**To:** design team
**Subject:** kick-off, guarded camera lifter

An aerial film crew wants a small guarded multirotor, flown by first-person video, to carry a cinema camera close to actors and through sets. They fly and mend their own fleet, so a broken propeller must be changed on location with hand tools, without opening the frame. We plan 200 a year at a selling price near 1,500 euros, without pack or cinema camera.

**Payload:** a box camera of 1.5 kg, up to 100 mm long, with 1/4-20 threads in its base. It needs 12 V at 3 A through an XT30. The crew must be able to tilt it from level to 30 degrees up by hand, and slide it for balance. It may feel at most a tenth of the rotors' vibration in hover.

**Flight:** 3 g pull-outs with the camera for 1.5 s; 4.5 minutes of hover with a fifth of the pack left. Losing any one motor or propeller must still allow a controlled landing.

**Size:** at most 420 mm long and wide over everything rigid; at most 120 mm deep with pack and camera off, aerials not counted, to suit their cases. At most 2.0 kg without pack and camera.

**Must take what they stock:**
- 6 inch three-blade propellers (152 mm, 5 mm bore)
- 6S packs: 22.2 V, 5.6 Ah, 860 g, XT90 plug, 20 mm straps
- video unit 32.5 x 30.5 x 14.5 mm, M1.6 threads on a 25.5 mm square, with two SMA aerials
- pilot camera 20 mm wide, two M2 threads a side, 5.6 mm apart; tilt by hand from level to at least 40 degrees up
- 900 MHz radio and a satellite receiver

**Environment:** dry, 0 to 40 °C, some dust. The crew sets it down on foam.

We have machining, sheet cutting and forming, printing, plastics moulding, a composites bench and board assembly. Castings, extrusions, springs and standard hardware come from regular suppliers.

**Design reasoning**

**How much lift, and from how many rotors**

At the brief's limits the craft weighs 2.0 + 0.86 + 1.5 = 4.36 kg. My mass list closes at 1,866 g, so I work with 4.23 kg: 41 N in hover and 124 N at 3 g.

Four 6 inch rotors would be simplest. At the limits each needs 32 N in a pull-out. I estimate 5.1 N at 13,500 rpm for this propeller, and thrust goes with speed squared, so 32 N means 33,800 rpm. On 22.2 V the propeller holds a suitable motor to about 27,000. One failure also drops the camera. Eight rotors side by side would survive a failure, but a ring of eight 156 mm guards is about 560 mm across, and 420 is allowed. So I stack them: four corners, two rotors each, turning against each other. Each gives 5.2 N in hover and 15.5 N at 3 g. If one stops, its partner must give 10.4 N.

The motor is a 28 x 9 stator at 1600 KV, which gives 0.006 N m per ampere: 0.12 N m lasting at 20 A and 0.28 peak at 47 A. I estimate 0.07 N m in hover, so 0.21 at 3 g and 0.14 for a lone partner. That last figure exceeds the lasting rating, so it allows a landing and no more.

**Guards that let a propeller out**

Full ducts 34 mm high with 1.5 mm walls would add about 25 g a corner, three-quarters of the 134 g I have spare, and would shut the propellers in. I use two flat plates instead, 28 mm apart on 22 standoffs, each with four rings of 156 mm bore around the body. The blade tips run 1.9 mm inside the rings.

The motors sit outside the plates and face each other. Their shaft tips stand 7.6 mm apart at nominal sheet thickness, so the 7 mm propeller hub slides off between them and is worked out sideways between the standoffs. The plates measure 343.5 x 373.5 mm.

Each pair of motors stands on a rail unit: two 3 mm rails on edge, 35 mm apart, with an aluminium truss at mid-length and a bracket at each end. The motor plates are tabbed into the rails. Four units are bolted on, two below and two above, so a bent one is replaced whole.

The pack hangs between the lower units. At 860 g I estimate it 55 mm thick, and the rails reach only 31 mm below its pad. Without feet the craft would land on its pack, and a hard landing could set it alight. So a foot of printed nylon hangs between the rails at each corner and reaches 39 mm below them, which clears packs up to 68 mm thick. Two screws release it for the case. A landing at 3 g puts 31 N on each foot. Taken as a cantilever from the truss, 31 N x 113 mm gives the rails about 50 MPa, half of what the sheet bears.

**Sheet material, decided by price and radio**

Carbon laminate is the stiff choice, but it is dear and conductive, and this craft has four aerials and a satellite receiver around its plates. Phenolic laminate is far cheaper, passes radio and cannot short a lead. I must show that it is strong enough.

- Plates: one side's thrust at 3 g is 62 N. If each plate carries half alone, the moment at the wire windows' inner edge is 31 N x 66 mm = 2.0 N m on a net 43 x 3 mm, or 32 MPa. The sheet bears about 100.
- Rails: taken as a cantilever from the truss, 15.5 N x 85 mm on two rails, 9.3 mm deep less the countersunk hole, gives 20 MPa.
- Stiffness: at 7 GPa, and with that weakest section all along the rail, the motor seat rises 1.3 mm and tilts 1.3 degrees. That moves the rotor about 0.6 mm sideways, out of the 1.9 mm tip gap.

Phenolic stays. At 200 craft a year the plates and rails are routed, with no tooling. Sheet thickness varies, so the motor plates' tabs are skimmed to 2.8 mm to press into the rails' slots.

Trusses, brackets and camera cheeks need threads in their edges, so they are milled from 7075. The shells over the upper rails are printed in nylon powder, because a mould would not pay at this volume. One rear shell fits both sides.

**Rotors**

The motor's base and bell are turned from 7075 and the shaft from titanium. Stator, magnet ring and two 4 x 11 x 4 bearings are bought. The propeller nut clamps with about 2.5 kN. Friction at 0.17 and 4.8 mm mean radius carries 2.0 N m, seven times the peak torque, so plain right-hand locknuts serve both directions.

**Holding two cameras**

The cinema deck is hinged at its rear, with a slotted stay clamped on each side. Its worst case is the camera over the foremost hole, 75 mm from the hinge, just off level: 45 N x 75 mm = 3.4 N m. The stays pivot 71 mm from the hinge, so each takes 24 N, and its clamp, 35 mm from the pivot, must hold 0.84 N m. With friction of 0.25 at 2.6 mm radius that asks 1.3 kN, which an M3 screw gives at about 0.8 N m. A screw that needs a hex key would miss the tilt by hand, so each clamp has a lever, which takes 36 N at 22 mm. Its handle is 6 mm wide and points aft beside the deck. A wide camera leaves 10.5 mm above its axis, and 18 degrees of swing take 22 sin 18° + 3 = 9.8 mm. So it turns 36 degrees a stroke, and is pulled outward to set it back for the next. At level the deck rests on the stays' spacers.

The mount floats on soft rubber. With 1.6 kg on an estimated 210 N/mm it resonates at 58 Hz. Hover is 225 Hz, so 1/((225/58)² − 1) = 7% passes.

The pilot camera sits in two silicone dampers squeezed 0.4 mm into aluminium cheeks. Friction holds its tilt, and small steel tabs end the range at 0 and 45 degrees.

**Current, leads and heat**

I estimate 53 A in hover and 53 x 3^1.5 = 275 A at 3 g. The XT90 is rated 90 A, so the flight controller limits current to that and allows bursts up to 150,000 A²s. A 1.5 s pull-out uses 113,000.

One eight-channel speed controller lies lowest in the board stack, with the flight controller above it on grommets. A separate regulator gives the camera its 12 V. The 24 motor leads run through clear guards on the rails and enter by windows in the plates. All are soldered from above.

**Building and mending it**

Motors go on their plates with propellers fitted, then into rail units. The bottom plate takes plug, video unit, regulator and controllers. The lower units go on and their leads are soldered with the bay open. Then come the top plate, the upper units, whose leads are soldered through its windows, the shells, the camera mount and, last, the feet. An upper motor can later be changed from above. A lower one means taking the top half off, which is the price of a shallow body.

**Check against the brief**

- Length and width, 420 mm: met, 355 and 373.5.
- Depth, 120 mm: missed with the feet on, 143.5; without them it is 104.5 from lower rails to shell tops. Eight screws must come out before the craft goes into its case; whether the crew accepts that is to be asked. The radio's upright dipole, 153 mm long, is bonded in and must bend aside in the case. The feet hold it 13.5 mm clear of hard ground; on soft foam it may still have to bend.
- Mass, 2.0 kg: met, 1,866 g with the feet on.
- 3 g for 1.5 s: torque and plug have room; thrust to be tested. The pack must give 275 A, or 49C, and the crew must tell us its rating.
- Hover, 4.5 minutes: four-fifths of 5.6 Ah at 53 A is 5.1 minutes; to be tested.
- Landing after one failure: to be tested, with the partner above its lasting torque.
- Cinema tilt, 30 degrees by hand: met, 35, once the two levers are loosened. The clamps' grip, and the reach to the levers under a wide camera, are to be tested.
- Sliding the camera: met, 35 mm of screw travel in the deck's slot.
- Pilot camera tilt, 40 degrees: met, 45.
- Vibration, a tenth: 7% by estimate; to be tested.
- Propeller change: not yet assured. The hub clears by 0.6 mm, but sheet 0.2 mm off in two guard and two motor plates can take 0.8. Each shaft must be 0.4 mm shorter, then tried with the crew's spanner.
- Guards near actors: open. A finger can pass the 28 mm gap to blades 10.6 mm behind the plates' edge, so gap and rings need removable netting, not in the model yet.
- Camera supply, 12 V 3 A: provided by the regulator; its heat is to be tested.
- Stocked parts: met, but for the pack's unconfirmed thickness; each has its seat, thread or plug.
- Dust and dry use: the motors are open and the bearings only shielded; to be tested.
- 0 to 40 °C: not shown; how hot motors, boards and video unit get in 40 °C air must be worked out.
- Price: not costed; parts and labour must be added up before release. Phenolic sheet, processes that need almost no tooling and one motor for all eight places serve it.

Weak spots that remain, and what I do about them:
- The speed controller needs the airflow of flight and would overheat at high current on a bench. A crew that mends its own craft will run it there, so the flight controller starts with the current capped at 10 A, a fifth of hover's. A switch on the radio lifts the cap until the pack is unplugged. How much the board bears in still air is to be tested.
- The camera mount's sleeves stand on the rims of 4.2 mm holes. About 1.7 kN on 14.4 mm² is 118 MPa on laminate, so those screws are tightened to 0.5 N m only, which gives 0.8 kN and 56 MPa.
- A pack thicker than 68 mm hangs below the feet, so the craft then lands on its pack, and a hard landing could set it alight. The crew must give us its thickness, and above 68 mm the feet must be longer. A 3 g landing also bends the lower rails more than a pull-out does: 31 N at 113 mm tilts the motor seat 3.3 times as far as 15.5 N at 85 mm. As a plain cantilever that is 4.5 degrees, and moves the lower rotor about 1.9 mm sideways, the whole tip gap. The upper rails share the load through the end brackets, which I have not counted. Unless a sum with them shows a gap left, the lower rails must be deeper than 9.3 mm at the truss. Whether the blades then stay clear of their rings, whether the rails bear a hard landing on the feet, and how far these sink into the crew's foam, is to be tested.
- There is no fuse, because one that opened in flight would stop all eight rotors, and unplugging the pack is the only hard disconnect. A short could start a fire, most likely when the pack is first plugged in after a mend, so each craft is to come with a test lead for that moment, which is not among the parts yet. It runs from XT90 to XT90 with a 24 V, 70 W lamp in one wire, which holds a short to 3 A. A short in flight remains a risk and stays open: the camera regulator's thin leads need a fuse of their own, which would stop no rotor.

design.py (build123d, millimetres) builds the pieces and their assembly, and ends with product, the parts list, where each made piece names the folder of its shop programs. Its other words: bodies: what moves as one, the first standing still; joins: how the copies of a body hold; joints: a tree, each at 0 in the pose drawn; holds_by: the pair that keeps a setting, or hand, or load; stops: copies that meet at the end of a range; loops: pins that close a linkage; cables: drawn only; order: each copy with the way it comes from, and how far; show: about six seconds of the product at work; along: threaded on before the wire is fixed; yearly: how many are made in a year; spec: the ratings, loads, sizes and flows of such a product; drives: what moves each axis; tools: tool points with their payload; balances: it walks, flies, swims or balances. Part 1 of 3:

FILE: design.py
"""Guarded coaxial X8 cinelifter, 6 inch. x points aft, y to the craft's right; heights count from the plane midway between the guard plates."""
from functools import cache
from math import acos, atan2, cos, degrees, hypot, radians, sin, tan

from build123d import *


# ---- Rotor pattern and guard plates
MOTOR_X, MOTOR_Y = 85, 100
PLATE = 3
BAY = 14                                     # half the room between the guard plates
DECK = BAY + PLATE                           # their outer faces
RING_BORE, RING_CORNER, RING_SIDES = 156, 89.8, 12
WAIST = [(0, 146.5), (7, 146.5), (13, 150)]
NOSE_X, TAIL_X = -124, 121
NOSE = [(-134, 28), (NOSE_X, 18)]
TAIL = [(137, 28), (131, 19), (TAIL_X, 14)]
M3_CLEAR, M2_CLEAR, M16_CLEAR = 3.2, 2.2, 1.8
SINK_D = 6.72                                # ISO 10642 M3
PRESS_NUT_HOLE, PRESS_NUT_H = 4.2, 1.5
PRESS_NUT_ROOT = 4.28                        # a broaching nut's knurl, 4.68 over its teeth, is drawn at their root
CUTOUT_R = 1
WIRE_WINDOW = [(3, 34), (25, 34), (7, 51), (3, 51)]
VENT_TIPS, VENT_LONG, VENT_WIDE = (-114, -89, -64, 47, 72), 14, 18
STRAP_X, STRAP_Y, STRAP_SLOT = 37, 28, (24, 2)
TUNNEL_H, TUNNEL_WALL = 2.2, 0.9             # leads a 20 x 1.5 strap from slot to slot, under the speed controller
RELIEF_R, RELIEF_ARC, RELIEF_W = 27, 28, 1.8  # arcs that loosen the controller's seat
TIE_AT, TIE_D = (6, 68.5), 2.5

# ---- Standoffs
POST_D, POST_THREAD = 5, 9                   # thread depth
END_X, END_POST = 166, 9
TRUSS_POST = 42.5
RING_POST, BODY_POST, TAIL_POST = (107, 181), (55, 24), (127, 24.5)

# ---- Rails, drawn as the lower ones; the upper units are the same, turned over
RAIL_GAP = 35
RAIL_IN, RAIL_OUT = RAIL_GAP / 2, RAIL_GAP / 2 + PLATE
RAIL_END = 171.5
RAIL_HALF = [(0, -46.5), (MOTOR_X, -51), (166, -34.2), (RAIL_END, -29), (RAIL_END, -DECK), (162, -DECK), (162, -27.5), (112, -34.2), (70, -36.2), (30, -37.2), (0, -37.2)]
RAIL_R = 3
SEAT_Z = -39                                 # face that a lower motor stands on
TAB, TAB_T, DOGBONE = 30, 2.8, 1.6           # the sheet is 3 +-0.2, so the tabs are skimmed to size
TAB_PRESS, TAB_LEAD = 0.08, 0.4              # the rails' screws draw them into slots that are tight both ways
CROSS_Z, MID_SCREW_Z, END_SCREW_Z = -46.5, -41.3, -22
SHELL_SCREW = (113, 39)                      # the feet hang on the lower rails at the same place
FOOT_LOW, FOOT_LONG, FOOT_SOLE, FOOT_WINDOW = -90, 16, 6, (32, 34)  # clear a pack 68 thick
SEAT_LONG, SEAT_HOLE, MOTOR_PCD = 38, 9, 19
MOTOR_CLOCK = 45                             # the motor's screws stand on both sides of the cross standoff
TRUSS_T, FLANGE, TRUSS_HALF, TRUSS_LOW, TRUSS_KNEE = 6, 2, 46, -45, -36
TRUSS_FOOT = 39
TRUSS_WINDOWS = [[(17, -19.5), (37, -19.5), (26, -28.5)], [(14, -21.5), (24.5, -30), (17, -35.5), (1.5, -35.5)]]
TRUSS_CENTRE = [(-12.5, -19.5), (0, -33.5), (12.5, -19.5)]
TRUSS_SLOT = (23, 4.2, -41.3)                # width, height, level
MILL_R = 1.3
BRACKET_T, LUG, LUG_LOW = 7, 4, -25.5
PHASE_D, BATTERY_D = 2.3, 6.3                # silicone leads, 18 and 8 AWG
GUARD_LONG, GUARD_HIGH, GUARD_DEEP, GUARD_WALL, GUARD_R = 44, 9, 4.2, 0.8, 1.2
GUARD_Z = -41.8
GUARD_X = {-1: 39, 1: 35}                    # middle of the lower and the upper wire guards

# ---- Shells over the upper rails
SHELL_HALF, SHELL_WALL, SHELL_PLAY = 22.8, 2, 0.3
SHELL_TOP, SHELL_FLAT, SHELL_END, SHELL_SLOPE = 53.5, 97, 173.8, 14
SHELL_HEM = [(162, DECK + SHELL_PLAY), (162, 27), (137, 31.5), (113, 34.5), (45, 37.4)]
SHELL_EDGE, SHELL_PAD = 1.2, 7
SEAM_X, SEAM_LAP, SEAM_PLAY = 0, 10, 0.25    # longer than the powder bed: printed in two lengths and bonded
FORK_X, FORK_HALF = -146, 12                 # notch in the roof's nose
END_NOTCH, NOSE_HALF, TAIL_HALF = 31, 17, 15  # the end walls are open up to this height
PANEL, PANEL_X = (60, 39, 0.8), -131         # raised on the front slope
GROOVE_X, GROOVE_PITCH, GROOVE = 22.7, 8.8, (1, 0.8)  # three across the roof
TILE_PITCH, TILE_GAP, TILE_HIGH, TILE_FIRST, TILES = 10, 0.8, 0.8, (-86, 38.8), 7
SLIT_X, SLIT_PITCH, SLIT_W, SLIT_DEEP = -131, 4.9, 1, 7
LOUVRE_X, LOUVRE_PITCH, LOUVRE = 123, 7, (3.5, 14)
STRIP_PADS = (-12.5, 1.6)
STRIP, STRIP_X, STRIP_Y = (30, 8, 1), 124, 12  # LED strip under each slope

# ---- Motor 2809, heights from its seat
BASE_D, BASE_T, ARM_W = 28, 4, 7
STATOR_D, STATOR_T, STATOR_BORE, STATOR_Z, TEETH = 28, 9, 14, 6.7, 12
STATOR_TOP = STATOR_Z + STATOR_T
COLLAR_D, COIL_OVER = 15.4, 2
BEARING = (4, 11, 4)                         # 694ZZ
BEARING_Z = (1.5, STATOR_TOP - BEARING[2])
BEARING_SHOULDER, BEARING_SPLIT, BEARING_PRESS = 9.6, 6, 0.01
AIR_GAP, MAGNET_T, POLES, FLUX_D, FLUX_H, FLUX_Z = 0.2, 1.6, 14, 33, 10, 6.2
BELL_D, BELL_CEILING, BELL_TOP, BELL_HUB = 34.6, 18.3, 21.5, 13
BELL_LOW = FLUX_Z                            # the skirt ends with the flux ring, and leaves the leads room over the rail
BELL_WINDOWS, WINDOW_IN, WINDOW_OUT, SPOKE = 6, 7.5, 13.2, 2.6
SHAFT_LOW, SHAFT_PRESS, THREAD_FROM = 0.7, 0.025, 26
SHAFT_STEP, SHAFT_COLLAR = (6, 0.6), 9       # the step bears on the inner ring; the collar takes the nut's 2.5 kN on 39 mm2
SHAFT_TIP = 35.2                             # facing tips stand 7.6 apart, so a propeller comes off between them
JOURNAL = BEARING[0] - 0.01                  # slides in the inner rings, under the O-ring's preload
SHAFT_TAP, SHAFT_DRILL = 6, 8.5
GLUE = 0.04                                  # play of a bonded round seat
LEAD_IN = 0.3
PROP_HUB, PROP_HUB_T, PROP_PHASE = 13.5, 7, -6
BLADE = [(4, 10, 30, 2.4, 0), (13, 13.5, 30, 1.9, 0.2), (22, 15.5, 28, 1.6, 0.3), (33, 15, 25, 1.4, 0.6), (48, 12.5, 21, 1.2, 0.8), (62, 10, 16.5, 1, 0.9), (72, 7.2, 14, 0.8, 0.7), (76.1, 4, 13.5, 0.5, 0.6)]  # radius, chord, pitch angle, thickness, rise
NUT_H = 6

# ---- Pilot camera
CAMERA_AT, CAMERA_TILT, CAMERA_RANGE = (-139.5, -0.5), 40, 45
CAMERA_W, CAMERA_SCREWS, CAMERA_TAP = 20, 5.6, 3.2
CHEEK_IN, CHEEK_T, CHEEK_WEB, CHEEK_SCREW_X = 11.5, 5, 2, -120
CHEEK = [(-151.5, -1.5), (-135, -BAY), (-113, -BAY), (-113, BAY), (NOSE_X - 0.05, BAY), (NOSE_X - 0.05, DECK), (-142.5, DECK)]  # its step is clocked by the top plate's edge
CHEEK_POCKET = [(-149.8, -1.2), (-134.5, -12.8), (-124, -12.8), (-124, 12.5), (-143, 12.5)]
CHEEK_WINDOW = [(-127.5, -7), (-116, -7), (-116, 7), (-127.5, 7)]
DAMPER_D, DAMPER_FLANGE, DAMPER_SQUEEZE, DAMPER_BOSS = 10, 14, 0.4, (9.6, 5.4, 1.3)
STOP_R, STOP_W, STOP_T, STOP_HIGH = 5.65, 2.6, 0.5, 3.5  # two steel tabs, held by the camera's screws, run in notches of the cheek

# ---- Electronics bay
VIDEO_X, VIDEO, VIDEO_HOLES, VIDEO_SMALL = -83.7, (32.5, 30.5, 14.5), 25.5, 20
STACK = 30.5
ESC, ESC_Z = (98, 61, 2), -9
ESC_TAB, ESC_TAIL = (15, 102), (62, 20.5)      # carry the capacitors and the battery's leads
ESC_WING = [(29, 33), (23, 38.6)]            # reaches under the top plate's window
CAP_Y, CAP_D, CAP_H, CAP_PITCH = 46, 16, 20, 7.5
# Every motor lead is soldered from above: the lower ones while the bay is open, the upper ones through the top plate's windows
PHASE_PADS = {-1: (31.8, 6.6, 28.2), 1: (9.8, 5, 36)}  # first x, pitch and y
BATTERY_PAD_AT, AUX_PAD_AT, ESC_SOCKET_X = (56.5, 5.5), (54, 17), -44
NUT_SEAT, LOCKNUT_H, WASHER = 1.5, 4, 0.5    # the seats lift the nuts above the MOSFETs
FC, FC_HOLE = (42, 42, 1.6), 4
GROMMET_D, GROMMET_FLANGE, GROMMET_SQUEEZE = 6, 2.8, 0.3  # the board floats in four grommets, and touches no screw
GROMMET_Z = ESC_Z + ESC[2] + NUT_SEAT + LOCKNUT_H + WASHER
FC_Z = GROMMET_Z + GROMMET_FLANGE - GROMMET_SQUEEZE
GROMMET_TOP = 2 * FC_Z + FC[2] - GROMMET_Z
REGULATOR, REGULATOR_AT, REGULATOR_Z = (36, 42, 1.6), (82, 18), -11
REGULATOR_PADS, SHIELD, SHIELD_NOTCH = (15.9, 6), (27.6, 26, 6), (23.4, 0.8)
BOARD_R = 2
PLUG_X, PLUG_SCREW, PLUG_BLOCK = 112.5, 16, (15, 40, 13)
XT90, XT90_PINS, XT90_PIN_D, XT90_FLANGE = (10.2, 21.2), 11, 4.5, (12.2, 23.2, 2)
XT30, XT30_X = (5.2, 10.2, 12), 68
GPS, GPS_X, GPS_SCREW, GPS_MOUNT_H = (22, 22, 7), 89, (100, 18.5), 20
LEAD_SLOT = (11, 4)                          # passes a lead's JST SH plug, up to six ways
USB, USB_X = (5, 15, 12), 104.7              # service socket with the boot button, facing up behind the satellite receiver
SMA_AT, SMA_D = (113.5, 14), 6.35
AERIAL_TOP = 140
PRINT_PLAY = 0.2

# ---- Tail holder and dipoles
HOLDER_HALF, HOLDER_WALL, SLEEVE_D = 14, 2, 9
HOLDER_SIDE = [(129, -BAY), (177, -BAY), (181.5, -6), (178, -1), (142, BAY), (129, BAY)]
HOLDER_FLOOR, HOLDER_WINDOWS, HOLDER_WINDOW = (145, 168.5), (152, 162.5), (7.5, 21.5)
DIPOLE_HALF, DIPOLE_HUB = 76.5, 5
COAX_SLIT = 1.6                              # lets a dipole slide in with its lead
LEVEL_DIPOLE, UPRIGHT_DIPOLE = (173.5, -6.3), (134.5, 18.5)
RECEIVER, RECEIVER_X = (20, 22, 5), 157
MID = -FOOT_LOW                            # the craft stands on its feet, and the hanging dipole clears the ground

# ---- Pads
PAD_T = 3
PAD_HALF = [(-92, 0), (-92, 21.5), (-75, 22), (-50, 26.5), (-25, 26.5), (-25, 30.5), (25, 30.5), (25, 26.5), (50, 26.5), (78, 22), (78, 15), (87.5, 15), (87.5, 0)]
PAD_FRONT = [(-89, 0), (-72, 16), (-67, 16), (-67, 8), (-50, 8), (-50, 0)]
PAD_REAR = [(46, 0), (55, 8), (85, 8), (85, 0)]
PAD_HOLE = 7.5

# ---- Cinema camera mount
MOUNT_BASE, MOUNT_WINDOW, MOUNT_X = (80, 48), (36, 22), -22
MOUNT_SCREW, ISOLATOR_FOOT = (24, 10), (33, 18)
MOUNT_SCREWS = [(MOUNT_X + sx * MOUNT_SCREW[0], sy * MOUNT_SCREW[1]) for sx in (-1, 1) for sy in (-1, 1)]
# The base floats between rubbers of 30 Shore A: the plate's four arms (145 N/mm) and four cushions (65 N/mm). With 1.6 kg it
# resonates at 58 Hz and passes 7% of the rotors' 225 Hz. The sleeves set 45 N of preload: 0.3 in the plate and 0.7 in the cushions.
ISOLATOR_T, ISOLATOR_ARM, ISOLATOR_WEB, ISOLATOR_SQUEEZE = 5, 9, 4, 0.3
SLEEVE, CUSHION, WIDE_WASHER = (6, 10), (10, 3), (9, 0.8)  # a sleeve stands on the rim of its broaching nut's hole
MOUNT_Z = DECK + ISOLATOR_T - ISOLATOR_SQUEEZE
BAR_T, BOSS_R = 6, 3.8
BASE_BAR_Y = 19
DECK_BAR_Y = BASE_BAR_Y + BAR_T + WASHER
BASE_BAR_SCREWS, DECK_BAR_SCREWS = (-40, -4), (-47, -8)
HINGE, CLAMP, STAY_PIVOT = (10, 31.5), (-26, 32), (-61, 30)  # the stays' tips pass under the camera at every tilt
TILT_RANGE = 35
BAR_LOW, BASE_BAR_TOP, TABLE_Z = 30, 31, 36.5
TABLE_HALF = [(-78, 0), (-78, 37), (-42, 37), (-42, 28.2), (28, 28.2), (28, 0)]
TABLE_HOLES, TRIPOD_D = (-65, -55), 6.6      # 1/4-20 camera screws
TABLE_SLOT = (-26, 42)                       # ends where a camera 100 long still tilts fully
TABLE_PAD, TABLE_PAD_X = (102, 56, 3), -24
STAY_T, STAY_W, STAY_SLOT_FROM, STAY_EYE = 2, 8.4, 21, 4.5
LEVER = (25, 6, 10, 9)                       # the handle's reach and width, the hub's diameter and height
SPACER_D, SPACER_LONG, PIVOT_D, PIVOT_LONG = 6, BAR_T + WASHER, STAY_EYE - 0.1, STAY_T + 0.15
STAY_ANGLE = degrees(atan2(CLAMP[1] - STAY_PIVOT[1], CLAMP[0] - STAY_PIVOT[0]))
STAY_SLOT_TO = round((Vector(HINGE) + (Vector(CLAMP) - Vector(HINGE)).rotate(Axis.Z, -TILT_RANGE) - Vector(STAY_PIVOT)).length - 0.1, 1)

SIDES = (-1, 1)
LOW = (Align.CENTER, Align.CENTER, Align.MIN)
HIGH = (Align.CENTER, Align.CENTER, Align.MAX)


def both(x, y):
    return [(x, s * y) for s in SIDES]


def four(x, y):
    return [(sx * x, sy * y) for sy in SIDES for sx in SIDES]


def across_y(half):
    """A whole outline from its half at +y."""
    return half + [(x, -y) for x, y in reversed(half) if y]


def across_x(half):
    """A whole outline from its half at +x."""
    return half + [(-x, y) for x, y in reversed(half) if x]


def outline(points, radius=0):
    """A polygon, its corners rounded."""
    area = sum(a[0] * b[1] - a[1] * b[0] for a, b in zip(points, points[1:] + points[:1]))
    with BuildSketch() as sketch:
        Polygon(*(points if area > 0 else points[::-1]), align=None)
        if radius:
            fillet(sketch.vertices(), radius)
    return sketch.sketch


def turned(points):
    """A solid of revolution about z from (radius, height) points."""
    with BuildPart() as part:
        with BuildSketch(Plane.XZ):
            add(outline(points))
        revolve(axis=Axis.Z)
    return part.part


def tube(outer, bore, length):
    with BuildPart() as part:
        Cylinder(outer / 2, length, align=LOW)
        Hole(bore / 2)
    return part.part


def tapped(d, pitch, thread, drilled):
    """The room of a blind tapped hole, from z = 0 downward."""
    core = (d - pitch) / 2
    return turned([(0, 0), (d / 2, 0), (d / 2, -thread), (core, -thread), (core, -drilled), (0, -drilled - 0.6 * core)])


def relief_arcs(width):
    with BuildSketch() as sketch:
        for k in range(4):
            SlotArc(Edge.make_circle(RELIEF_R, start_angle=45 + 90 * k - RELIEF_ARC / 2, end_angle=45 + 90 * k + RELIEF_ARC / 2), width)
    return sketch.sketch


END_POSTS = four(END_X, MOTOR_Y - END_POST) + four(END_X, MOTOR_Y + END_POST)
TRUSS_POSTS = both(0, MOTOR_Y - TRUSS_POST) + both(0, MOTOR_Y + TRUSS_POST)
PLAIN_POSTS = four(*BODY_POST) + four(*RING_POST) + both(*TAIL_POST)
POSTS = END_POSTS + TRUSS_POSTS + PLAIN_POSTS
CHEEK_SCREWS = both(CHEEK_SCREW_X, CHEEK_IN + CHEEK_T / 2)
STACK_HOLES = four(STACK / 2, STACK / 2)
VIDEO_SCREWS = [(VIDEO_X + x, y) for x, y in four(VIDEO_HOLES / 2, VIDEO_HOLES / 2)]


# ---------------------------------------------------------------- Frame
@cache
def guard_sketch():
    """What both guard plates share: four rings round the centre body."""
    step = 360 / RING_SIDES
    ring = [(MOTOR_X + RING_CORNER * cos(radians(135 - k * step)), MOTOR_Y + RING_CORNER * sin(radians(135 - k * step))) for k in range(7)]
    half = NOSE[::-1] + [(-x, y) for x, y in (WAIST[1:] + ring)[::-1]] + WAIST[1:] + ring + TAIL
    with BuildSketch() as sketch:
        add(outline(across_y(half)))
        with Locations(*four(MOTOR_X, MOTOR_Y)):
            Circle(RING_BORE / 2, mode=Mode.SUBTRACT)
        for sx, sy in four(1, 1):
            add(outline([(sx * x, sy * y) for x, y in WIRE_WINDOW], CUTOUT_R), mode=Mode.SUBTRACT)
        with Locations(*POSTS, *CHEEK_SCREWS):
            Circle(M3_CLEAR / 2, mode=Mode.SUBTRACT)
    return sketch.sketch


def make_bottom_plate():
    with BuildPart() as part:
        with BuildSketch():
            add(guard_sketch())
            for tip in VENT_TIPS:
                add(outline([(tip, 0), *both(tip + VENT_LONG, VENT_WIDE / 2)], CUTOUT_R), mode=Mode.SUBTRACT)
            with Locations(*four(STRAP_X, STRAP_Y)):
                SlotOverall(*STRAP_SLOT, mode=Mode.SUBTRACT)
            add(relief_arcs(RELIEF_W), mode=Mode.SUBTRACT)
            with Locations((PLUG_X, 0)):                     # for the XT90's solder cups
                SlotOverall(XT90[1] - 2, XT90[0] - 2, rotation=90, mode=Mode.SUBTRACT)
        extrude(amount=PLATE)
        with Locations(*STACK_HOLES):
            Hole(M3_CLEAR / 2)
        with Locations(*VIDEO_SCREWS):
            Hole(M16_CLEAR / 2)
        with Locations(*both(*REGULATOR_AT), *[(VIDEO_X + x, y) for x, y in four(VIDEO_SMALL / 2, VIDEO_SMALL / 2)]):
            Hole(M2_CLEAR / 2)
        with Locations(*both(PLUG_X, PLUG_SCREW)):
            Hole(PRESS_NUT_HOLE / 2)
    return part.part


def make_top_plate():
    with BuildPart() as part:
        with BuildSketch():
            add(guard_sketch())
            with Locations((XT30_X, 0)):
                SlotOverall(XT30[1], XT30[0], rotation=90, mode=Mode.SUBTRACT)
            with Locations((GPS_X, 0), (USB_X, 0)):
                SlotOverall(*LEAD_SLOT, rotation=90, mode=Mode.SUBTRACT)
        extrude(amount=PLATE)
        with Locations(*four(*TIE_AT)):
            Hole(TIE_D / 2)
        with Locations(*both(*SMA_AT)):
            Hole(6.5 / 2)
        with Locations(*both(*GPS_SCREW)):
            Hole(M3_CLEAR / 2)
        with Locations(*MOUNT_SCREWS):
            Hole(PRESS_NUT_HOLE / 2)
    return part.part


RAIL_SCREWS = [(-END_X, END_SCREW_Z), (-MOTOR_X, CROSS_Z), (0, MID_SCREW_Z), (MOTOR_X, CROSS_Z), (END_X, END_SCREW_Z)]


def make_lower_rail():
    """Lies flat, outer face up; its y is the height in the craft."""
    with BuildPart() as part:
        with BuildSketch() as sketch:
            add(outline(across_x(RAIL_HALF[:-1])))
            fillet([v for v in sketch.vertices() if abs(v.X) > 160 and v.Y < -DECK - 1], RAIL_R)
            with Locations(*[(s * MOTOR_X, SEAT_Z - PLATE + TAB_T / 2) for s in SIDES]):
                Rectangle(TAB - TAB_PRESS, TAB_T - TAB_PRESS, mode=Mode.SUBTRACT)
                with GridLocations(TAB - TAB_PRESS - 1, TAB_T - TAB_PRESS - 1, 2, 2):
                    Circle(DOGBONE / 2, mode=Mode.SUBTRACT)
        extrude(amount=PLATE)
        with Locations(*[(s * SHELL_SCREW[0], -SHELL_SCREW[1]) for s in SIDES]):
            Hole(M3_CLEAR / 2)                               # for the feet
        with Locations(*[(x, z, PLATE) for x, z in RAIL_SCREWS]):
            CounterSinkHole(M3_CLEAR / 2, SINK_D / 2, counter_sink_angle=90)
    return part.part


def make_upper_rail():
    with BuildPart() as part:
        add(make_lower_rail())
        with Locations(*[(s * SHELL_SCREW[0], -SHELL_SCREW[1]) for s in SIDES]):
            Hole(PRESS_NUT_HOLE / 2)
    return part.part


def make_motor_plate():
    with BuildPart() as part:
        with BuildSketch() as sketch:
            Rectangle(TAB, 2 * RAIL_OUT)
            chamfer(sketch.vertices(), TAB_LEAD)
            Rectangle(SEAT_LONG, RAIL_GAP)
            with GridLocations(TAB + 1, RAIL_GAP + 1, 2, 2):
                Circle(DOGBONE / 2, mode=Mode.SUBTRACT)
        extrude(amount=PLATE)
        with Locations(*[(x, y, TAB_T) for x, y in both(0, RAIL_IN + PLATE / 2)]):
            Box(TAB, PLATE, PLATE, align=LOW, mode=Mode.SUBTRACT)
        Hole(SEAT_HOLE / 2)
        with PolarLocations(MOTOR_PCD / 2, 4, start_angle=MOTOR_CLOCK):
            Hole(M3_CLEAR / 2)
    return part.part


def make_truss():
    """Lies flat; its y is the height in the craft."""
    under = -DECK - FLANGE
    half = [(TRUSS_HALF, -DECK), (TRUSS_HALF, under), (TRUSS_FOOT, under), (TRUSS_FOOT, under - 2), (RAIL_IN + 2, TRUSS_KNEE), (RAIL_IN, TRUSS_KNEE), (RAIL_IN, TRUSS_LOW)]
    with BuildPart() as part:
        with BuildSketch():
            add(outline(across_x(half)))
            for window in [TRUSS_CENTRE, *TRUSS_WINDOWS, *[[(-x, y) for x, y in w] for w in TRUSS_WINDOWS]]:
                add(outline(window, MILL_R), mode=Mode.SUBTRACT)
            with Locations((0, TRUSS_SLOT[2])):
                RectangleRounded(*TRUSS_SLOT[:2], MILL_R, mode=Mode.SUBTRACT)
        extrude(amount=TRUSS_T)
        with Locations(*[Pos(s * TRUSS_POST, -DECK, TRUSS_T / 2) * Rot(-90, 0, 0) for s in SIDES]):
            Hole(M3_CLEAR / 2, FLANGE)
        with Locations(*[Pos(s * RAIL_IN, MID_SCREW_Z, TRUSS_T / 2) * Rot(0, s * 90, 0) for s in SIDES]):
            Cylinder(1.5, RAIL_IN - 5, align=HIGH, mode=Mode.SUBTRACT)
    return part.part


def make_rail_bracket():
    under, inner = -DECK - FLANGE, RAIL_IN - LUG
    half = [(RAIL_IN, -DECK), (RAIL_IN, LUG_LOW), (inner, LUG_LOW), (inner, under)]
    with BuildPart() as part:
        with BuildSketch() as sketch:
            add(outline(across_x(half)))
            fillet([v for v in sketch.vertices() if abs(v.Y - under) < 0.01], MILL_R)
        extrude(amount=BRACKET_T)
        with Locations(*[Pos(s * END_POST, -DECK, BRACKET_T / 2) * Rot(-90, 0, 0) for s in SIDES]):
            Hole(M3_CLEAR / 2, FLANGE)
        with Locations(Pos(0, END_SCREW_Z, BRACKET_T / 2) * Rot(0, 90, 0)):
            Hole(1.5)
    return part.part


def make_foot():
    """Its head fits between two lower rails, and its shoulders bear on their edges."""
    x, z = SHELL_SCREW[0], -SHELL_SCREW[1]
    (x0, z0), (x1, z1) = RAIL_HALF[1:3]
    shoulder = [(e, z0 + (e - x0) * (z1 - z0) / (x1 - x0)) for e in (x + FOOT_LONG / 2, x - FOOT_LONG / 2)]
    with BuildPart() as part:
        with BuildSketch(Plane.XZ):
            add(outline([*shoulder, (x - FOOT_LONG / 2 + 1, FOOT_LOW), (x + FOOT_LONG / 2 - 1, FOOT_LOW)], 1))
        extrude(amount=RAIL_OUT, both=True)
        with BuildSketch(Plane.YZ.offset(x)):
            with Locations((0, FOOT_LOW + FOOT_SOLE + FOOT_WINDOW[1] / 2)):
                RectangleRounded(*FOOT_WINDOW, 3)
        extrude(amount=FOOT_LONG, both=True, mode=Mode.SUBTRACT)
        with Locations((x, 0, z + 4.5)):
            Box(10, RAIL_GAP - PRINT_PLAY, 13, align=HIGH)
        with Locations(Pos(x, 0, z) * Rot(90, 0, 0)):
            Hole(2)
    return part.part


def make_wire_guard():
    """A flat tube round a motor's three leads; its back, at z = 0, is taped to the rail."""
    with BuildPart() as part:
        with BuildSketch(Plane.YZ):
            with Locations((0, GUARD_DEEP / 2)):
                RectangleRounded(GUARD_HIGH, GUARD_DEEP, GUARD_R)
                RectangleRounded(GUARD_HIGH - 2 * GUARD_WALL, GUARD_DEEP - 2 * GUARD_WALL, GUARD_R - GUARD_WALL, mode=Mode.SUBTRACT)
        extrude(amount=GUARD_LONG / 2, both=True)
    return part.part


def shell_roof(x, under=0.0):
    """Height of the shell's slope at x, or of a face that far under it."""
    return SHELL_TOP - (abs(x) - SHELL_FLAT) * tan(radians(SHELL_SLOPE)) - under / cos(radians(SHELL_SLOPE))


@cache
def whole_shell():
    """The left shell; its tiled wall is at -y."""
    foot, inner = SHELL_HEM[0][1], SHELL_HALF - SHELL_WALL
    room_end, knee = SHELL_END - SHELL_WALL, SHELL_FLAT - SHELL_WALL * tan(radians(SHELL_SLOPE / 2))
    row = TILE_PITCH * cos(radians(30))
    lower_tiles = [(TILE_FIRST[0] + k * TILE_PITCH, TILE_FIRST[1]) for k in range(TILES)]
    upper_tiles = [(x + TILE_PITCH / 2, z + row) for x, z in lower_tiles]
    with BuildPart() as part:
        with BuildSketch(Plane.XZ):
            add(outline(across_x([(SHELL_FLAT, SHELL_TOP), (SHELL_END - 3, shell_roof(SHELL_END - 3)), (SHELL_END, 31), (SHELL_END, foot + 2), (SHELL_END - 2, foot), *SHELL_HEM])))
        extrude(amount=SHELL_HALF, both=True)
        crown = [e for e in part.edges() if abs(e.center().Y) > SHELL_HALF - 0.1 and (abs(e.center().X) > SHELL_END - 2 or e.center().Z > 44)]
        chamfer(crown, SHELL_EDGE)
        with BuildSketch(Plane.XZ):
            add(outline(across_x([(knee, SHELL_TOP - SHELL_WALL), (room_end - 3, shell_roof(room_end - 3, SHELL_WALL)), (room_end, 30), (room_end, 0)])))
        extrude(amount=inner, both=True, mode=Mode.SUBTRACT)
        for s, half in zip(SIDES, (NOSE_HALF, TAIL_HALF)):
            with Locations((s * SHELL_END, 0, 0)):
                Box(4 * SHELL_WALL, 2 * half, END_NOTCH, align=LOW, mode=Mode.SUBTRACT)
        with Locations(Pos(PANEL_X, 0, shell_roof(PANEL_X)) * Rot(0, -SHELL_SLOPE, 0)):
            Box(*PANEL[:2], 2 * PANEL[2])
        with Locations(*[(GROOVE_X + k * GROOVE_PITCH, 0, SHELL_TOP) for k in range(3)]):
            Box(GROOVE[0], 2 * SHELL_HALF, GROOVE[1], align=HIGH, mode=Mode.SUBTRACT)
        with BuildSketch():                                  # forked nose and louvres
            add(outline(across_y([(-SHELL_END - 1, FORK_HALF), (FORK_X - 3, FORK_HALF), (FORK_X, FORK_HALF - 3)])))
            with Locations(*[(LOUVRE_X + k * LOUVRE_PITCH, 0) for k in range(2)]):
                SlotOverall(LOUVRE[1], LOUVRE[0], rotation=90)
        extrude(amount=SHELL_TOP, mode=Mode.SUBTRACT)
        for k in range(4):                                   # light slits
            x = SLIT_X + k * SLIT_PITCH
            with Locations(*[(x, s * inner, shell_roof(x) - SLIT_DEEP) for s in SIDES]):
                Box(SLIT_W, 4 * SHELL_WALL, 2 * SLIT_DEEP, align=LOW, mode=Mode.SUBTRACT)
        with BuildSketch(Plane.XZ.offset(inner)):            # the lower row of tiles hangs below the hem
            with Locations(*lower_tiles):
                RegularPolygon(TILE_PITCH / 2 + 0.05, 6, major_radius=False, rotation=30)
        extrude(amount=SHELL_WALL)
        with BuildSketch(Plane.XZ.offset(SHELL_HALF)):
            with Locations(*lower_tiles, *upper_tiles):
                RegularPolygon((TILE_PITCH - TILE_GAP) / 2, 6, major_radius=False, rotation=30)
            with Locations((0, SHELL_TOP - SHELL_EDGE - 0.2)):
                Rectangle(2 * SHELL_END, TILE_PITCH, align=(Align.CENTER, Align.MIN), mode=Mode.SUBTRACT)
        extrude(amount=TILE_HIGH)
        with Locations(*[Pos(x, y, SHELL_SCREW[1]) * Rot(90 if y < 0 else -90, 0, 0) for x, y in four(SHELL_SCREW[0], RAIL_OUT)]):
            Cylinder(SHELL_PAD / 2, SHELL_PLAY, align=LOW)   # bears on the rail
            Cylinder(3.4 / 2, 2 * SHELL_WALL, align=LOW, mode=Mode.SUBTRACT)
    return part.part


def shell_lap(play):
    """The inner half of the shell's wall where its two lengths overlap."""
    with BuildPart() as part:
        with Locations((SEAM_X, 0, SHELL_TOP - SHELL_WALL / 2 - 0.1 + play)):
            Box(SEAM_LAP + play, 2 * (SHELL_HALF - SHELL_WALL / 2 - 0.1 + play), SHELL_TOP, align=(Align.MIN, Align.CENTER, Align.MAX))
    return part.part


@cache
def make_left_front_shell():
    with BuildPart() as part:
        with Locations((SEAM_X, 0, 0)):
            Box(400, 100, 200, align=(Align.MAX, Align.CENTER, Align.CENTER))
        add(shell_lap(0))
        add(whole_shell(), mode=Mode.INTERSECT)
    return part.part


def make_right_front_shell():
    return mirror(make_left_front_shell(), Plane.XZ)


def make_rear_shell():
    with BuildPart() as part:
        add(whole_shell())
        split(bisect_by=Plane.YZ.offset(SEAM_X), keep=Keep.TOP)
        add(shell_lap(SEAM_PLAY), mode=Mode.SUBTRACT)
    return part.part


def make_standoff(length):
    """Its knurl is left plain."""
    with BuildPart() as part:
        Cylinder(POST_D / 2, length, align=LOW)
        chamfer(part.edges().filter_by(GeomType.CIRCLE), LEAD_IN)
        with Locations(Pos(0, 0, length), Rot(180, 0, 0)):
            Hole(1.5, POST_THREAD)
    return part.part


# ---------------------------------------------------------------- Motor
def make_motor_base():
    seat, shoulder, spigot = (BEARING[1] - BEARING_PRESS) / 2, BEARING_SHOULDER / 2, (STATOR_BORE - GLUE) / 2
    lower = BEARING_Z[0] + BEARING[2]
    with BuildPart() as part:
        add(turned([(seat + LEAD_IN, 0), (BASE_D / 2, 0), (BASE_D / 2, BASE_T - 2), (BASE_D / 2 - 3, BASE_T), (COLLAR_D / 2, BASE_T), (COLLAR_D / 2, STATOR_Z),
                    (spigot, STATOR_Z), (spigot, STATOR_TOP - LEAD_IN), (spigot - LEAD_IN, STATOR_TOP), (seat + LEAD_IN, STATOR_TOP), (seat, STATOR_TOP - LEAD_IN),
                    (seat, BEARING_Z[1]), (shoulder, BEARING_Z[1]), (shoulder, lower), (seat, lower), (seat, LEAD_IN)]))
        extrude(base_scallops(), BASE_T, mode=Mode.SUBTRACT)
        with PolarLocations(MOTOR_PCD / 2, 4):
            Hole(1.5)
    return part.part


def base_scallops():
    """The four gaps between the base's arms, for air and leads."""
    with BuildSketch() as sketch:
        with PolarLocations(hypot(1, 1) * (ARM_W / 2 + BASE_D / 2), 4, start_angle=45):
            RectangleRounded(BASE_D, BASE_D, BASE_D / 4, rotation=45)
    return sketch.sketch


def make_stator():
    """Twelve laminated teeth with their windings."""
    with BuildPart() as part:
        with BuildSketch():
            Circle(STATOR_D / 2)
            Circle(STATOR_D / 2 - 0.9, mode=Mode.SUBTRACT)
            with PolarLocations(STATOR_D / 2, TEETH, start_angle=180 / TEETH):
                Rectangle(3, 1.6, mode=Mode.SUBTRACT)
            with PolarLocations(STATOR_D / 2 - 3.3, TEETH):
                Rectangle(5.6, 2)
            Circle(STATOR_BORE / 2 + 1.4)
        extrude(amount=STATOR_T)
        with BuildSketch(Plane.YZ.offset(STATOR_BORE / 2 + 1.6), mode=Mode.PRIVATE) as coil:
            with Locations((0, STATOR_T / 2)):
                SlotOverall(STATOR_T + 2 * COIL_OVER, 4.3, rotation=90)
        with PolarLocations(0, TEETH):
            add(extrude(coil.sketch, 4, mode=Mode.PRIVATE))
        Hole(STATOR_BORE / 2)
    return part.part


def make_magnet_ring():
    """Steel flux ring with fourteen arc magnets."""
    bore = STATOR_D / 2 + AIR_GAP
    with BuildPart() as part:
        with BuildSketch():
            Circle(FLUX_D / 2)
            Circle(bore, mode=Mode.SUBTRACT)
            with PolarLocations(bore + MAGNET_T, POLES):
                Rectangle(2 * MAGNET_T, 0.9, align=(Align.MAX, Align.CENTER), mode=Mode.SUBTRACT)
        extrude(amount=FLUX_H)
    return part.part


def bell_windows():
    with BuildSketch() as sketch:
        Circle(WINDOW_OUT)
        Circle(WINDOW_IN, mode=Mode.SUBTRACT)
        with PolarLocations(WINDOW_OUT / 2, BELL_WINDOWS):
            Rectangle(WINDOW_OUT + 1, SPOKE, mode=Mode.SUBTRACT)
        fillet(sketch.vertices(), 1.6)
    return sketch.sketch


DOME_R, DOME_Z = 4.5, 15.8                   # the bell's rounded shoulder
BELL_OUTSIDE = [(BELL_HUB / 2, BELL_TOP), (BELL_D / 2 - DOME_R, DOME_Z + DOME_R), (BELL_D / 2, DOME_Z), (BELL_D / 2, BELL_LOW)]
BELL_INSIDE = [((FLUX_D + GLUE) / 2 + LEAD_IN, BELL_LOW), ((FLUX_D + GLUE) / 2, BELL_LOW + LEAD_IN), ((FLUX_D + GLUE) / 2, FLUX_Z + FLUX_H), (15.2, FLUX_Z + FLUX_H),
               (15.2, BELL_CEILING - 1.2), (14, BELL_CEILING), (2.5 + LEAD_IN, BELL_CEILING), (2.5, BELL_CEILING + LEAD_IN), (2.5, BELL_TOP)]


def make_motor_bell():
    with BuildPart() as part:
        with BuildSketch(Plane.XZ):
            with BuildLine():
                Polyline(*BELL_OUTSIDE[2:], *BELL_INSIDE, *BELL_OUTSIDE[:2])
                RadiusArc(BELL_OUTSIDE[1], BELL_OUTSIDE[2], DOME_R)
            make_face()
        revolve(axis=Axis.Z)
        extrude(bell_windows(), BELL_TOP, mode=Mode.SUBTRACT)
    return part.part


SHAFT_PROFILE = [(JOURNAL / 2 - LEAD_IN, SHAFT_LOW), (JOURNAL / 2, SHAFT_LOW + LEAD_IN), (JOURNAL / 2, STATOR_TOP), (SHAFT_STEP[0] / 2, STATOR_TOP),
                 (SHAFT_STEP[0] / 2, STATOR_TOP + SHAFT_STEP[1]), (SHAFT_COLLAR / 2, STATOR_TOP + SHAFT_STEP[1]), (SHAFT_COLLAR / 2, BELL_CEILING),
                 (2.5 + SHAFT_PRESS / 2, BELL_CEILING), (2.5 + SHAFT_PRESS / 2, BELL_TOP - LEAD_IN), (2.5, BELL_TOP), (2.5, SHAFT_TIP - 0.6), (1.9, SHAFT_TIP)]


def make_motor_shaft():
    with BuildPart() as part:
        add(turned([(0, SHAFT_LOW), *SHAFT_PROFILE, (0, SHAFT_TIP)]))
        with Locations(Pos(0, 0, SHAFT_LOW) * Rot(180, 0, 0)):
            add(tapped(2.5, 0.45, SHAFT_TAP, SHAFT_DRILL), mode=Mode.SUBTRACT)
    return part.part


def blade_section(chord, thick, edge=0.3):
    with BuildSketch() as sketch:
        with BuildLine():
            back = ThreePointArc((-chord / 2, edge / 2), (0, 0.75 * thick), (chord / 2, edge / 2))
            face = ThreePointArc((chord / 2, -edge / 2), (0, -0.25 * thick - edge / 2), (-chord / 2, -edge / 2))
            Line(back @ 1, face @ 0)
            Line(face @ 1, back @ 0)
        make_face()
    return sketch.sketch


def make_propeller(hand):
    """6 x 4.5 inch, three blades; hand 1 lifts when it turns anticlockwise, seen from above."""
    with BuildPart(mode=Mode.PRIVATE) as blade:
        for radius, chord, angle, thick, rise in BLADE:
            with BuildSketch(Plane.YZ.offset(radius)):
                with Locations(Pos(0, rise) * Rot(0, 0, hand * angle)):
                    add(blade_section(chord, thick))
        loft()
    with BuildPart() as part:
        Cylinder(PROP_HUB / 2, PROP_HUB_T)
        with PolarLocations(0, 3):
            add(blade.part)
        Hole(5.05 / 2)
    return part.part


def make_prop_nut():
    with BuildPart() as part:
        add(turned([(0, 0), (5.6, 0), (5.6, 0.6), (3.9, 1.4), (3.9, NUT_H - 0.5), (3.4, NUT_H), (0, NUT_H)]))
        with BuildSketch(Plane.XY.offset(0.6)):
            RegularPolygon(4, 6, major_radius=False)
        extrude(amount=3.9)
        Hole(2.5)
    return part.part


def make_bearing_ring(outer):
    """The outer ring with its shields, or the inner ring with its track of balls."""
    bore, diameter, width = BEARING
    with BuildPart() as part:
        add(tube(diameter, BEARING_SPLIT + 0.2, width) if outer else tube(BEARING_SPLIT, bore, width))
        with Locations((0, 0, width / 2)):
            Torus(BEARING_SPLIT / 2 + 0.7, 1 + 0.03 * outer, mode=Mode.SUBTRACT if outer else Mode.ADD)
    return part.part


def make_o_ring():
    with BuildPart() as part:
        Torus(2.5, 0.5)
    return part.part


# ---------------------------------------------------------------- Pilot camera
def stop_point(s, tilt):
    """Where the stop's front or rear tab lies in the cheek at a camera tilt."""
    return Vector(CAMERA_AT) + Vector(s * STOP_R, 0).rotate(Axis.Z, -tilt)


@cache
def make_left_cheek():
    """Lies on its inner face; x and y are the craft's x and height."""
    with BuildPart() as part:
        with BuildSketch():
            add(outline(CHEEK))
            with Locations((NOSE_X + 0.6, BAY + 0.8)):       # clears the plate's edge
                Circle(MILL_R, mode=Mode.SUBTRACT)
            add(outline(CHEEK_WINDOW, MILL_R), mode=Mode.SUBTRACT)
            with Locations(CAMERA_AT):
                Circle(DAMPER_D / 2, mode=Mode.SUBTRACT)
            for s in SIDES:
                SlotArc(Edge.make_three_point_arc(*[stop_point(s, t) for t in (0, CAMERA_RANGE / 2, CAMERA_RANGE)]), STOP_W + 0.1, mode=Mode.SUBTRACT)
        extrude(amount=CHEEK_T)
        with BuildSketch(Plane.XY.offset(CHEEK_T)):
            add(outline(CHEEK_POCKET, MILL_R + 0.2))
        extrude(amount=CHEEK_WEB - CHEEK_T, mode=Mode.SUBTRACT)
        with Locations(*[Pos(CHEEK_SCREW_X, s * BAY, CHEEK_T / 2) * Rot(-s * 90, 0, 0) for s in SIDES]):
            Hole(1.5, BAY)
    return part.part


def make_right_cheek():
    return mirror(make_left_cheek(), Plane.XY)


def make_camera_damper():
    """Stands on the camera's side; -x is the way that the camera looks."""
    flange = CHEEK_IN - CAMERA_W / 2
    with BuildPart() as part:
        Cylinder(DAMPER_FLANGE / 2, flange, align=LOW)
        with BuildSketch(Plane.XY.offset(flange)):
            Circle((DAMPER_D + DAMPER_SQUEEZE) / 2)
        extrude(amount=CHEEK_WEB)
        with BuildSketch(Plane.XY.offset(flange + CHEEK_WEB)):
            RectangleRounded(*DAMPER_BOSS[:2], 2.4, rotation=90)
        extrude(amount=DAMPER_BOSS[2])
        with Locations(*both(0, CAMERA_SCREWS / 2)):
            Hole(M2_CLEAR / 2)
    return part.part


def stop_blank(long):
    """The camera stop with straight arms, long over both."""
    with BuildPart() as part:
        with BuildSketch():
            RectangleRounded(*DAMPER_BOSS[:2], 2.4, rotation=90)
            Rectangle(long, STOP_W)
        extrude(amount=STOP_T)
        with Locations(*both(0, CAMERA_SCREWS / 2)):
            Hole(M2_CLEAR / 2)
    return part.part


def make_camera_stop():
    """The screw heads bear on its face at z = 0; its tabs stand up."""
    across = 2 * STOP_R + STOP_T
    with BuildPart() as part:
        with BuildSketch(Plane.XZ):
            with Locations((0, STOP_HIGH)):
                RectangleRounded(across, 2 * STOP_HIGH, 2 * STOP_T)
                RectangleRounded(across - 2 * STOP_T, 2 * (STOP_HIGH - STOP_T), STOP_T, mode=Mode.SUBTRACT)
        extrude(amount=STOP_W / 2, both=True)
        split(bisect_by=Plane.XY.offset(STOP_HIGH), keep=Keep.BOTTOM)
        Box(DAMPER_BOSS[1], STOP_W, STOP_T, align=LOW, mode=Mode.SUBTRACT)
        add(stop_blank(across - 4 * STOP_T))
    return part.part


def make_pilot_camera():
    """O3 camera module, level, looking along -x."""
    with BuildPart() as part:
        with Locations((2, 0, 3)):
            Box(15, CAMERA_W, 17)
        chamfer(part.edges().filter_by(Axis.X), 1.2)
        with BuildSketch(Plane.YZ.offset(-5.5)):
            with Locations((0, 3)):
                RectangleRounded(18.5, 16, 3)
        extrude(amount=-3)
        with BuildSketch(Plane.XY.offset(-5.5)):             # square pad on its underside
            with Locations((-2.5, 4)):
                RectangleRounded(6, 6, 2)
        extrude(amount=-0.4)
        with Locations(Pos(-8.5, 0, 3) * Rot(0, -90, 0)):
            add(turned([(0, 0), (7.8, 0), (7.8, 2.5), (7, 3.3), (5.5, 3.3), (5.5, 2.8), (0, 3.2)]))
        with Locations(*[Pos(0, s * CAMERA_W / 2, z) * Rot(-s * 90, 0, 0) for s in SIDES for z in (-CAMERA_SCREWS / 2, CAMERA_SCREWS / 2)]):
            Hole(1, CAMERA_TAP)
    return part.part


# ---------------------------------------------------------------- Electronics and their holders
def board(size, holes, d):
    with BuildPart() as part:
        with BuildSketch():
            RectangleRounded(*size[:2], BOARD_R)
            if holes:
                with Locations(*holes):
                    Circle(d / 2, mode=Mode.SUBTRACT)
        extrude(amount=size[2])
    return part.part


def make_speed_controller():
    with BuildPart() as part:
        with BuildSketch() as sketch:
            side, wing = ESC[1] / 2, ESC_WING[-1][1]
            half = across_x([(ESC[0] / 2, side), (ESC_WING[0][0], side), *ESC_WING, (ESC_TAB[0] / 2, wing), (ESC_TAB[0] / 2, ESC_TAB[1] / 2)])
            add(outline(across_y([ESC_TAIL, (ESC[0] / 2, ESC_TAIL[1]), *half])))
            fillet(sketch.vertices(), BOARD_R / 2)
        extrude(amount=ESC[2])
        with Locations(*STACK_HOLES):
            Hole(M3_CLEAR / 2)
    return part.part


def make_flight_controller():
    return board(FC, STACK_HOLES, FC_HOLE)


def make_grommet():
    """Its groove takes the board from z = 0."""
    rim, neck, top = GROMMET_D / 2, FC_HOLE / 2, FC[2] + GROMMET_FLANGE
    return turned([(1.5, -GROMMET_FLANGE), (rim, -GROMMET_FLANGE), (rim, 0), (neck, 0), (neck, FC[2]), (rim, FC[2]), (rim, top), (1.5, top)])


def make_strap_guide():
    """Carries the speed controller on four bosses, and roofs the straps' way; the tunnels' round ends turn a strap into its slot."""
    long, across = STRAP_SLOT[0], 2 * STRAP_Y + STRAP_SLOT[1]
    with BuildPart() as part:
        with BuildSketch():
            with GridLocations(2 * STRAP_X, 0, 2, 1):
                RectangleRounded(long + 2 * TUNNEL_WALL, across + 2 * TUNNEL_WALL, TUNNEL_WALL)
            with Locations(*both(0, STACK / 2)):
                Rectangle(2 * STRAP_X, 3)
        extrude(amount=TUNNEL_H + TUNNEL_WALL)
        for s in SIDES:
            with BuildSketch(Plane.YZ.offset(s * STRAP_X)):
                SlotOverall(across, 2 * TUNNEL_H)
            extrude(amount=long / 2, both=True, mode=Mode.SUBTRACT)
        with Locations(*STACK_HOLES):
            Cylinder(3.5, ESC_Z + BAY, align=LOW)
            Hole(3.4 / 2)
    return part.part


def make_camera_regulator():
    return board(REGULATOR, both(0, REGULATOR_AT[1]), M2_CLEAR)


def make_led_strip():
    return board(STRIP, [], 0)


def make_shield():
    """Soldered along its sides; its ends stand clear of the supply's copper."""
    with BuildPart() as part:
        Box(*SHIELD, align=LOW)
        Box(SHIELD[0], *SHIELD_NOTCH, align=LOW, mode=Mode.SUBTRACT)
        Box(SHIELD[0] - 0.6, SHIELD[1] - 0.6, SHIELD[2] - 0.3, align=LOW, mode=Mode.SUBTRACT)
    return part.part


def make_capacitor():
    with BuildPart() as part:
        Cylinder(CAP_D / 2, CAP_H, align=LOW)
        fillet(part.edges().sort_by(Axis.Z)[-1], 0.8)
    return part.part

def make_video_unit():
    with BuildPart() as part:
        Box(*VIDEO, align=LOW)
        chamfer(part.edges().filter_by(Axis.Z), 1)
        for s in SIDES:                                      # cooling slots
            with BuildSketch(Plane.XZ.offset(s * VIDEO[1] / 2)):
                with Locations((0, 6.5)):
                    with GridLocations(2.3, 4.4, 9, 2):
                        Rectangle(0.9, 3.6, rotation=30)
            extrude(amount=-s * 0.8, mode=Mode.SUBTRACT)
        with Locations(*[Pos(x, y) * Rot(180, 0, 0) for x, y in four(VIDEO_HOLES / 2, VIDEO_HOLES / 2)]):
            Hole(0.8, 4)
    return part.part


def make_plug_block():
    """Hangs under the bottom plate, which lies at z = 0, and traps the XT90's flange against it."""
    with BuildPart() as part:
        Box(*PLUG_BLOCK, align=HIGH)
        fillet(part.edges().filter_by(Axis.Z), 1.5)
        with BuildSketch():
            RectangleRounded(XT90[0] + PRINT_PLAY, XT90[1] + PRINT_PLAY, 3)
        extrude(amount=-PLUG_BLOCK[2], mode=Mode.SUBTRACT)
        Box(XT90_FLANGE[0] + PRINT_PLAY, XT90_FLANGE[1] + PRINT_PLAY, XT90_FLANGE[2], align=HIGH, mode=Mode.SUBTRACT)
        with Locations(*[Pos(x, y, -PLUG_BLOCK[2]) * Rot(180, 0, 0) for x, y in both(0, PLUG_SCREW)]):
            CounterSinkHole(3.4 / 2, SINK_D / 2, counter_sink_angle=90)
    return part.part


def make_xt90():
    with BuildPart() as part:
        with BuildSketch():
            RectangleRounded(*XT90, 3)
        extrude(amount=-PLUG_BLOCK[2])
        Box(*XT90_FLANGE, align=HIGH)
        with BuildSketch(Plane.XY.offset(-PLUG_BLOCK[2])):
            RectangleRounded(XT90[0] - 1.6, XT90[1] - 1.6, 2.2)
        extrude(amount=10, mode=Mode.SUBTRACT)
        with Locations(*both(0, XT90_PINS / 2)):
            Hole(XT90_PIN_D / 2)
    return part.part


def make_xt90_contact():
    """Its hollow tip is at z = 0, its solder cup above the bottom plate."""
    with BuildPart() as part:
        Cylinder(XT90_PIN_D / 2, PLUG_BLOCK[2] + PLATE + 1, align=LOW)
        Cylinder(1.2, 6, align=LOW, mode=Mode.SUBTRACT)
    return part.part


def make_xt30():
    """The mating plug's shroud goes over its nose."""
    with BuildPart() as part:
        Box(XT30[0], XT30[1], XT30[2] / 2, align=LOW)
        Box(XT30[0] - 1.4, XT30[1] - 1.4, XT30[2], align=LOW)
        with Locations(*both(0, 2.5)):
            Cylinder(1.3, 3, align=HIGH)
        with Locations(*[(x, y, XT30[2]) for x, y in both(0, 2.5)]):
            Hole(1, 6)
    return part.part


def make_service_socket():
    """A cased USB-C socket and the boot button beside it."""
    with BuildPart() as part:
        Box(*USB, align=LOW)
        with BuildSketch(Plane.XY.offset(USB[2])):
            with Locations((0, -2)):
                SlotOverall(8.4, 2.6, rotation=90)
                Rectangle(0.7, 6.7, mode=Mode.SUBTRACT)
        extrude(amount=-6.2, mode=Mode.SUBTRACT)
        with Locations((0, 5.2, USB[2])):
            Cylinder(1, 0.8, align=LOW)
    return part.part


def make_gps_mount():
    wall = 2
    with BuildPart() as part:
        with BuildSketch():
            with Locations((GPS_X, 0)):
                RectangleRounded(GPS[0] + 2 * wall, GPS[1] + 2 * wall, wall)
            with Locations((XT30_X + wall, 0)):
                RectangleRounded(XT30[0] + 4 * wall, XT30[1] + 2 * wall, wall)
            with Locations((USB_X - wall, 0)):
                RectangleRounded(USB[0] + 4 * wall, USB[1] + 2 * wall, wall)
        extrude(amount=GPS_MOUNT_H)
        with BuildSketch():
            with Locations((GPS_SCREW[0], 0)):
                SlotCenterToCenter(2 * GPS_SCREW[1], 8, rotation=90)
        extrude(amount=6)
        with Locations((GPS_X, 0, GPS_MOUNT_H - GPS[2])):
            Box(GPS[0] + PRINT_PLAY, GPS[1] + PRINT_PLAY, GPS[2], align=LOW, mode=Mode.SUBTRACT)
        with Locations((GPS_X - wall, 0)):                   # hollow under the receiver's ledge
            Box(GPS[0] - 3 * wall, GPS[1] - wall, GPS_MOUNT_H, align=LOW, mode=Mode.SUBTRACT)
        with Locations((XT30_X, 0, GPS_MOUNT_H)):
            Box(XT30[0] + PRINT_PLAY, XT30[1] + PRINT_PLAY, XT30[2], align=HIGH, mode=Mode.SUBTRACT)
        with BuildSketch():
            with Locations((XT30_X, 0)):
                SlotOverall(XT30[1] - 1, XT30[0] - 1, rotation=90)
            with Locations((USB_X, 0)):
                SlotOverall(USB[1] - 2 * wall, USB[0] - 1, rotation=90)
        extrude(amount=GPS_MOUNT_H, mode=Mode.SUBTRACT)
        with Locations((USB_X, 0, GPS_MOUNT_H)):
            Box(USB[0] + PRINT_PLAY, USB[1] + PRINT_PLAY, USB[2], align=HIGH, mode=Mode.SUBTRACT)
        with Locations(*both(*GPS_SCREW)):
            Hole(2)
    return part.part


def make_tail_holder():
    inner = HOLDER_HALF - HOLDER_WALL
    with BuildPart() as part:
        with BuildSketch(Plane.XZ):
            add(outline(HOLDER_SIDE, 1))
        extrude(amount=HOLDER_HALF, both=True)
        with Locations((HOLDER_SIDE[0][0], 0, 0)):
            Box(200, 2 * inner, 2 * BAY, mode=Mode.SUBTRACT)
        with BuildSketch(Plane.XY.offset(-BAY)):
            with Locations((sum(HOLDER_FLOOR) / 2, 0)):
                Rectangle(HOLDER_FLOOR[1] - HOLDER_FLOOR[0], 2 * inner)
            with Locations(*[(x, 0) for x in HOLDER_WINDOWS]):
                RectangleRounded(*HOLDER_WINDOW, 1, mode=Mode.SUBTRACT)
        extrude(amount=HOLDER_WALL)
        with Locations((UPRIGHT_DIPOLE[0], 0, BAY)):         # upper tie
            Box(8, 2 * inner, HOLDER_WALL, align=HIGH)
        with BuildSketch():
            for post, dipole in zip(both(*TAIL_POST), both(*UPRIGHT_DIPOLE)):
                SlotArc(Edge.make_line(post, dipole), SLEEVE_D)
            with Locations(*both(UPRIGHT_DIPOLE[0], HOLDER_HALF + 1)):
                Rectangle(SLEEVE_D - 2, 4)
        extrude(amount=BAY, both=True)
        with Locations(*both(*TAIL_POST)):
            Hole((POST_D + PRINT_PLAY) / 2)
        with Locations(*both(*UPRIGHT_DIPOLE), Pos(LEVEL_DIPOLE[0], 0, LEVEL_DIPOLE[1]) * Rot(90, 0, 0)):
            Hole((DIPOLE_HUB + PRINT_PLAY) / 2)
        with Locations(Pos(*UPRIGHT_DIPOLE, 0) * Rot(-90, 0, 0)):   # for the dipole's lead
            Hole(1.25, SLEEVE_D)
        with Locations((*UPRIGHT_DIPOLE, 0)):                # both slits are open below
            Box(COAX_SLIT, SLEEVE_D, BAY, align=(Align.CENTER, Align.MAX, Align.MAX), mode=Mode.SUBTRACT)
        with Locations((LEVEL_DIPOLE[0], HOLDER_HALF, LEVEL_DIPOLE[1])):
            Box(COAX_SLIT, 3 * HOLDER_WALL, BAY, align=HIGH, mode=Mode.SUBTRACT)
    return part.part


def make_dipole():
    half = [(DIPOLE_HUB / 2, BAY), (1, BAY + 3), (1, DIPOLE_HALF - 12), (1.6, DIPOLE_HALF - 11), (1.6, DIPOLE_HALF - 7), (1.1, DIPOLE_HALF), (0, DIPOLE_HALF)]
    return turned(across_y(half))


def make_sma_socket():
    """Right-angle bulkhead socket; its shoulder is at z = 0."""
    with BuildPart() as part:
        with BuildSketch():
            RegularPolygon(4, 6, major_radius=False)
        extrude(amount=-2.5)
        Box(6, 6, 8.5, align=HIGH)
        Cylinder(SMA_D / 2, 12, align=LOW)
    return part.part


def make_video_aerial():
    """Stands on its SMA coupling nut."""
    top = AERIAL_TOP - BAY - 7
    grooves = [p for z in (17, 21) for p in ((3.3, z - 0.3), (3, z), (3.3, z + 0.3))]
    with BuildPart() as part:
        add(turned([(SMA_D / 2, 0), (4.3, 0), (4.3, 9), (3.3, 10), *grooves, (3.3, 24), (1.5, 28), (1.5, top - 20), (0, top - 20), (0, 5), (SMA_D / 2, 5)]))
        for z, r in ((top - 32, 2.5), (top - 24, 8.5), (top - 4, 7.5), (top, 4.5)):
            with BuildSketch(Plane.XY.offset(z)):
                RegularPolygon(r, 6, rotation=15)
        loft(ruled=True)
    return part.part


def make_block(size):
    with BuildPart() as part:
        Box(*size, align=LOW)
        fillet(part.edges().filter_by(Axis.Z), 1)
    return part.part


def make_battery_pad():
    with BuildPart() as part:
        with BuildSketch():
            add(outline(across_y(PAD_HALF[1:-1])))
            add(outline(across_y(PAD_FRONT[:-1])), mode=Mode.SUBTRACT)
            add(outline(across_y(PAD_REAR[:-1])), mode=Mode.SUBTRACT)
            with Locations(*STACK_HOLES, *four(*BODY_POST)):
                Circle(PAD_HOLE / 2, mode=Mode.SUBTRACT)
            add(relief_arcs(RELIEF_W + 1.8), mode=Mode.SUBTRACT)
        extrude(amount=PAD_T)
    return part.part


# ---------------------------------------------------------------- Cinema camera mount
def make_isolation_plate():
    """Bears on four narrow arms, which are free to bulge."""
    hub = (MOUNT_WINDOW[0] - 4, MOUNT_WINDOW[1] - 6)
    with BuildPart() as part:
        with BuildSketch():
            with Locations((MOUNT_X, 0)):                    # its middle lies free, under the base's window
                RectangleRounded(*hub, 2)
            for sx, sy in four(1, 1):
                corner, ring, foot = [(MOUNT_X + sx * x, sy * y) for x, y in (((hub[0] - ISOLATOR_WEB) / 2, (hub[1] - ISOLATOR_WEB) / 2), MOUNT_SCREW, ISOLATOR_FOOT)]
                SlotArc(Edge.make_line(corner, ring), ISOLATOR_WEB - 0.2)
                SlotArc(Edge.make_line(ring, foot), ISOLATOR_ARM)
        extrude(amount=ISOLATOR_T)
        with Locations(*MOUNT_SCREWS):
            Hole(SLEEVE[0] / 2 + 0.1)
    return part.part


def make_mount_base():
    """Lies underside up."""
    with BuildPart() as part:
        with BuildSketch():
            with Locations((MOUNT_X, 0)):
                RectangleRounded(*MOUNT_BASE, 3)
                RectangleRounded(*MOUNT_WINDOW, 3, mode=Mode.SUBTRACT)
        extrude(amount=PLATE)
        with Locations(*MOUNT_SCREWS):
            Hole(SLEEVE[0] / 2 + 0.3)
        with Locations(*[(x, s * BASE_BAR_Y, PLATE) for x in BASE_BAR_SCREWS for s in SIDES]):
            CounterSinkHole(M3_CLEAR / 2, SINK_D / 2, counter_sink_angle=90)
    return part.part
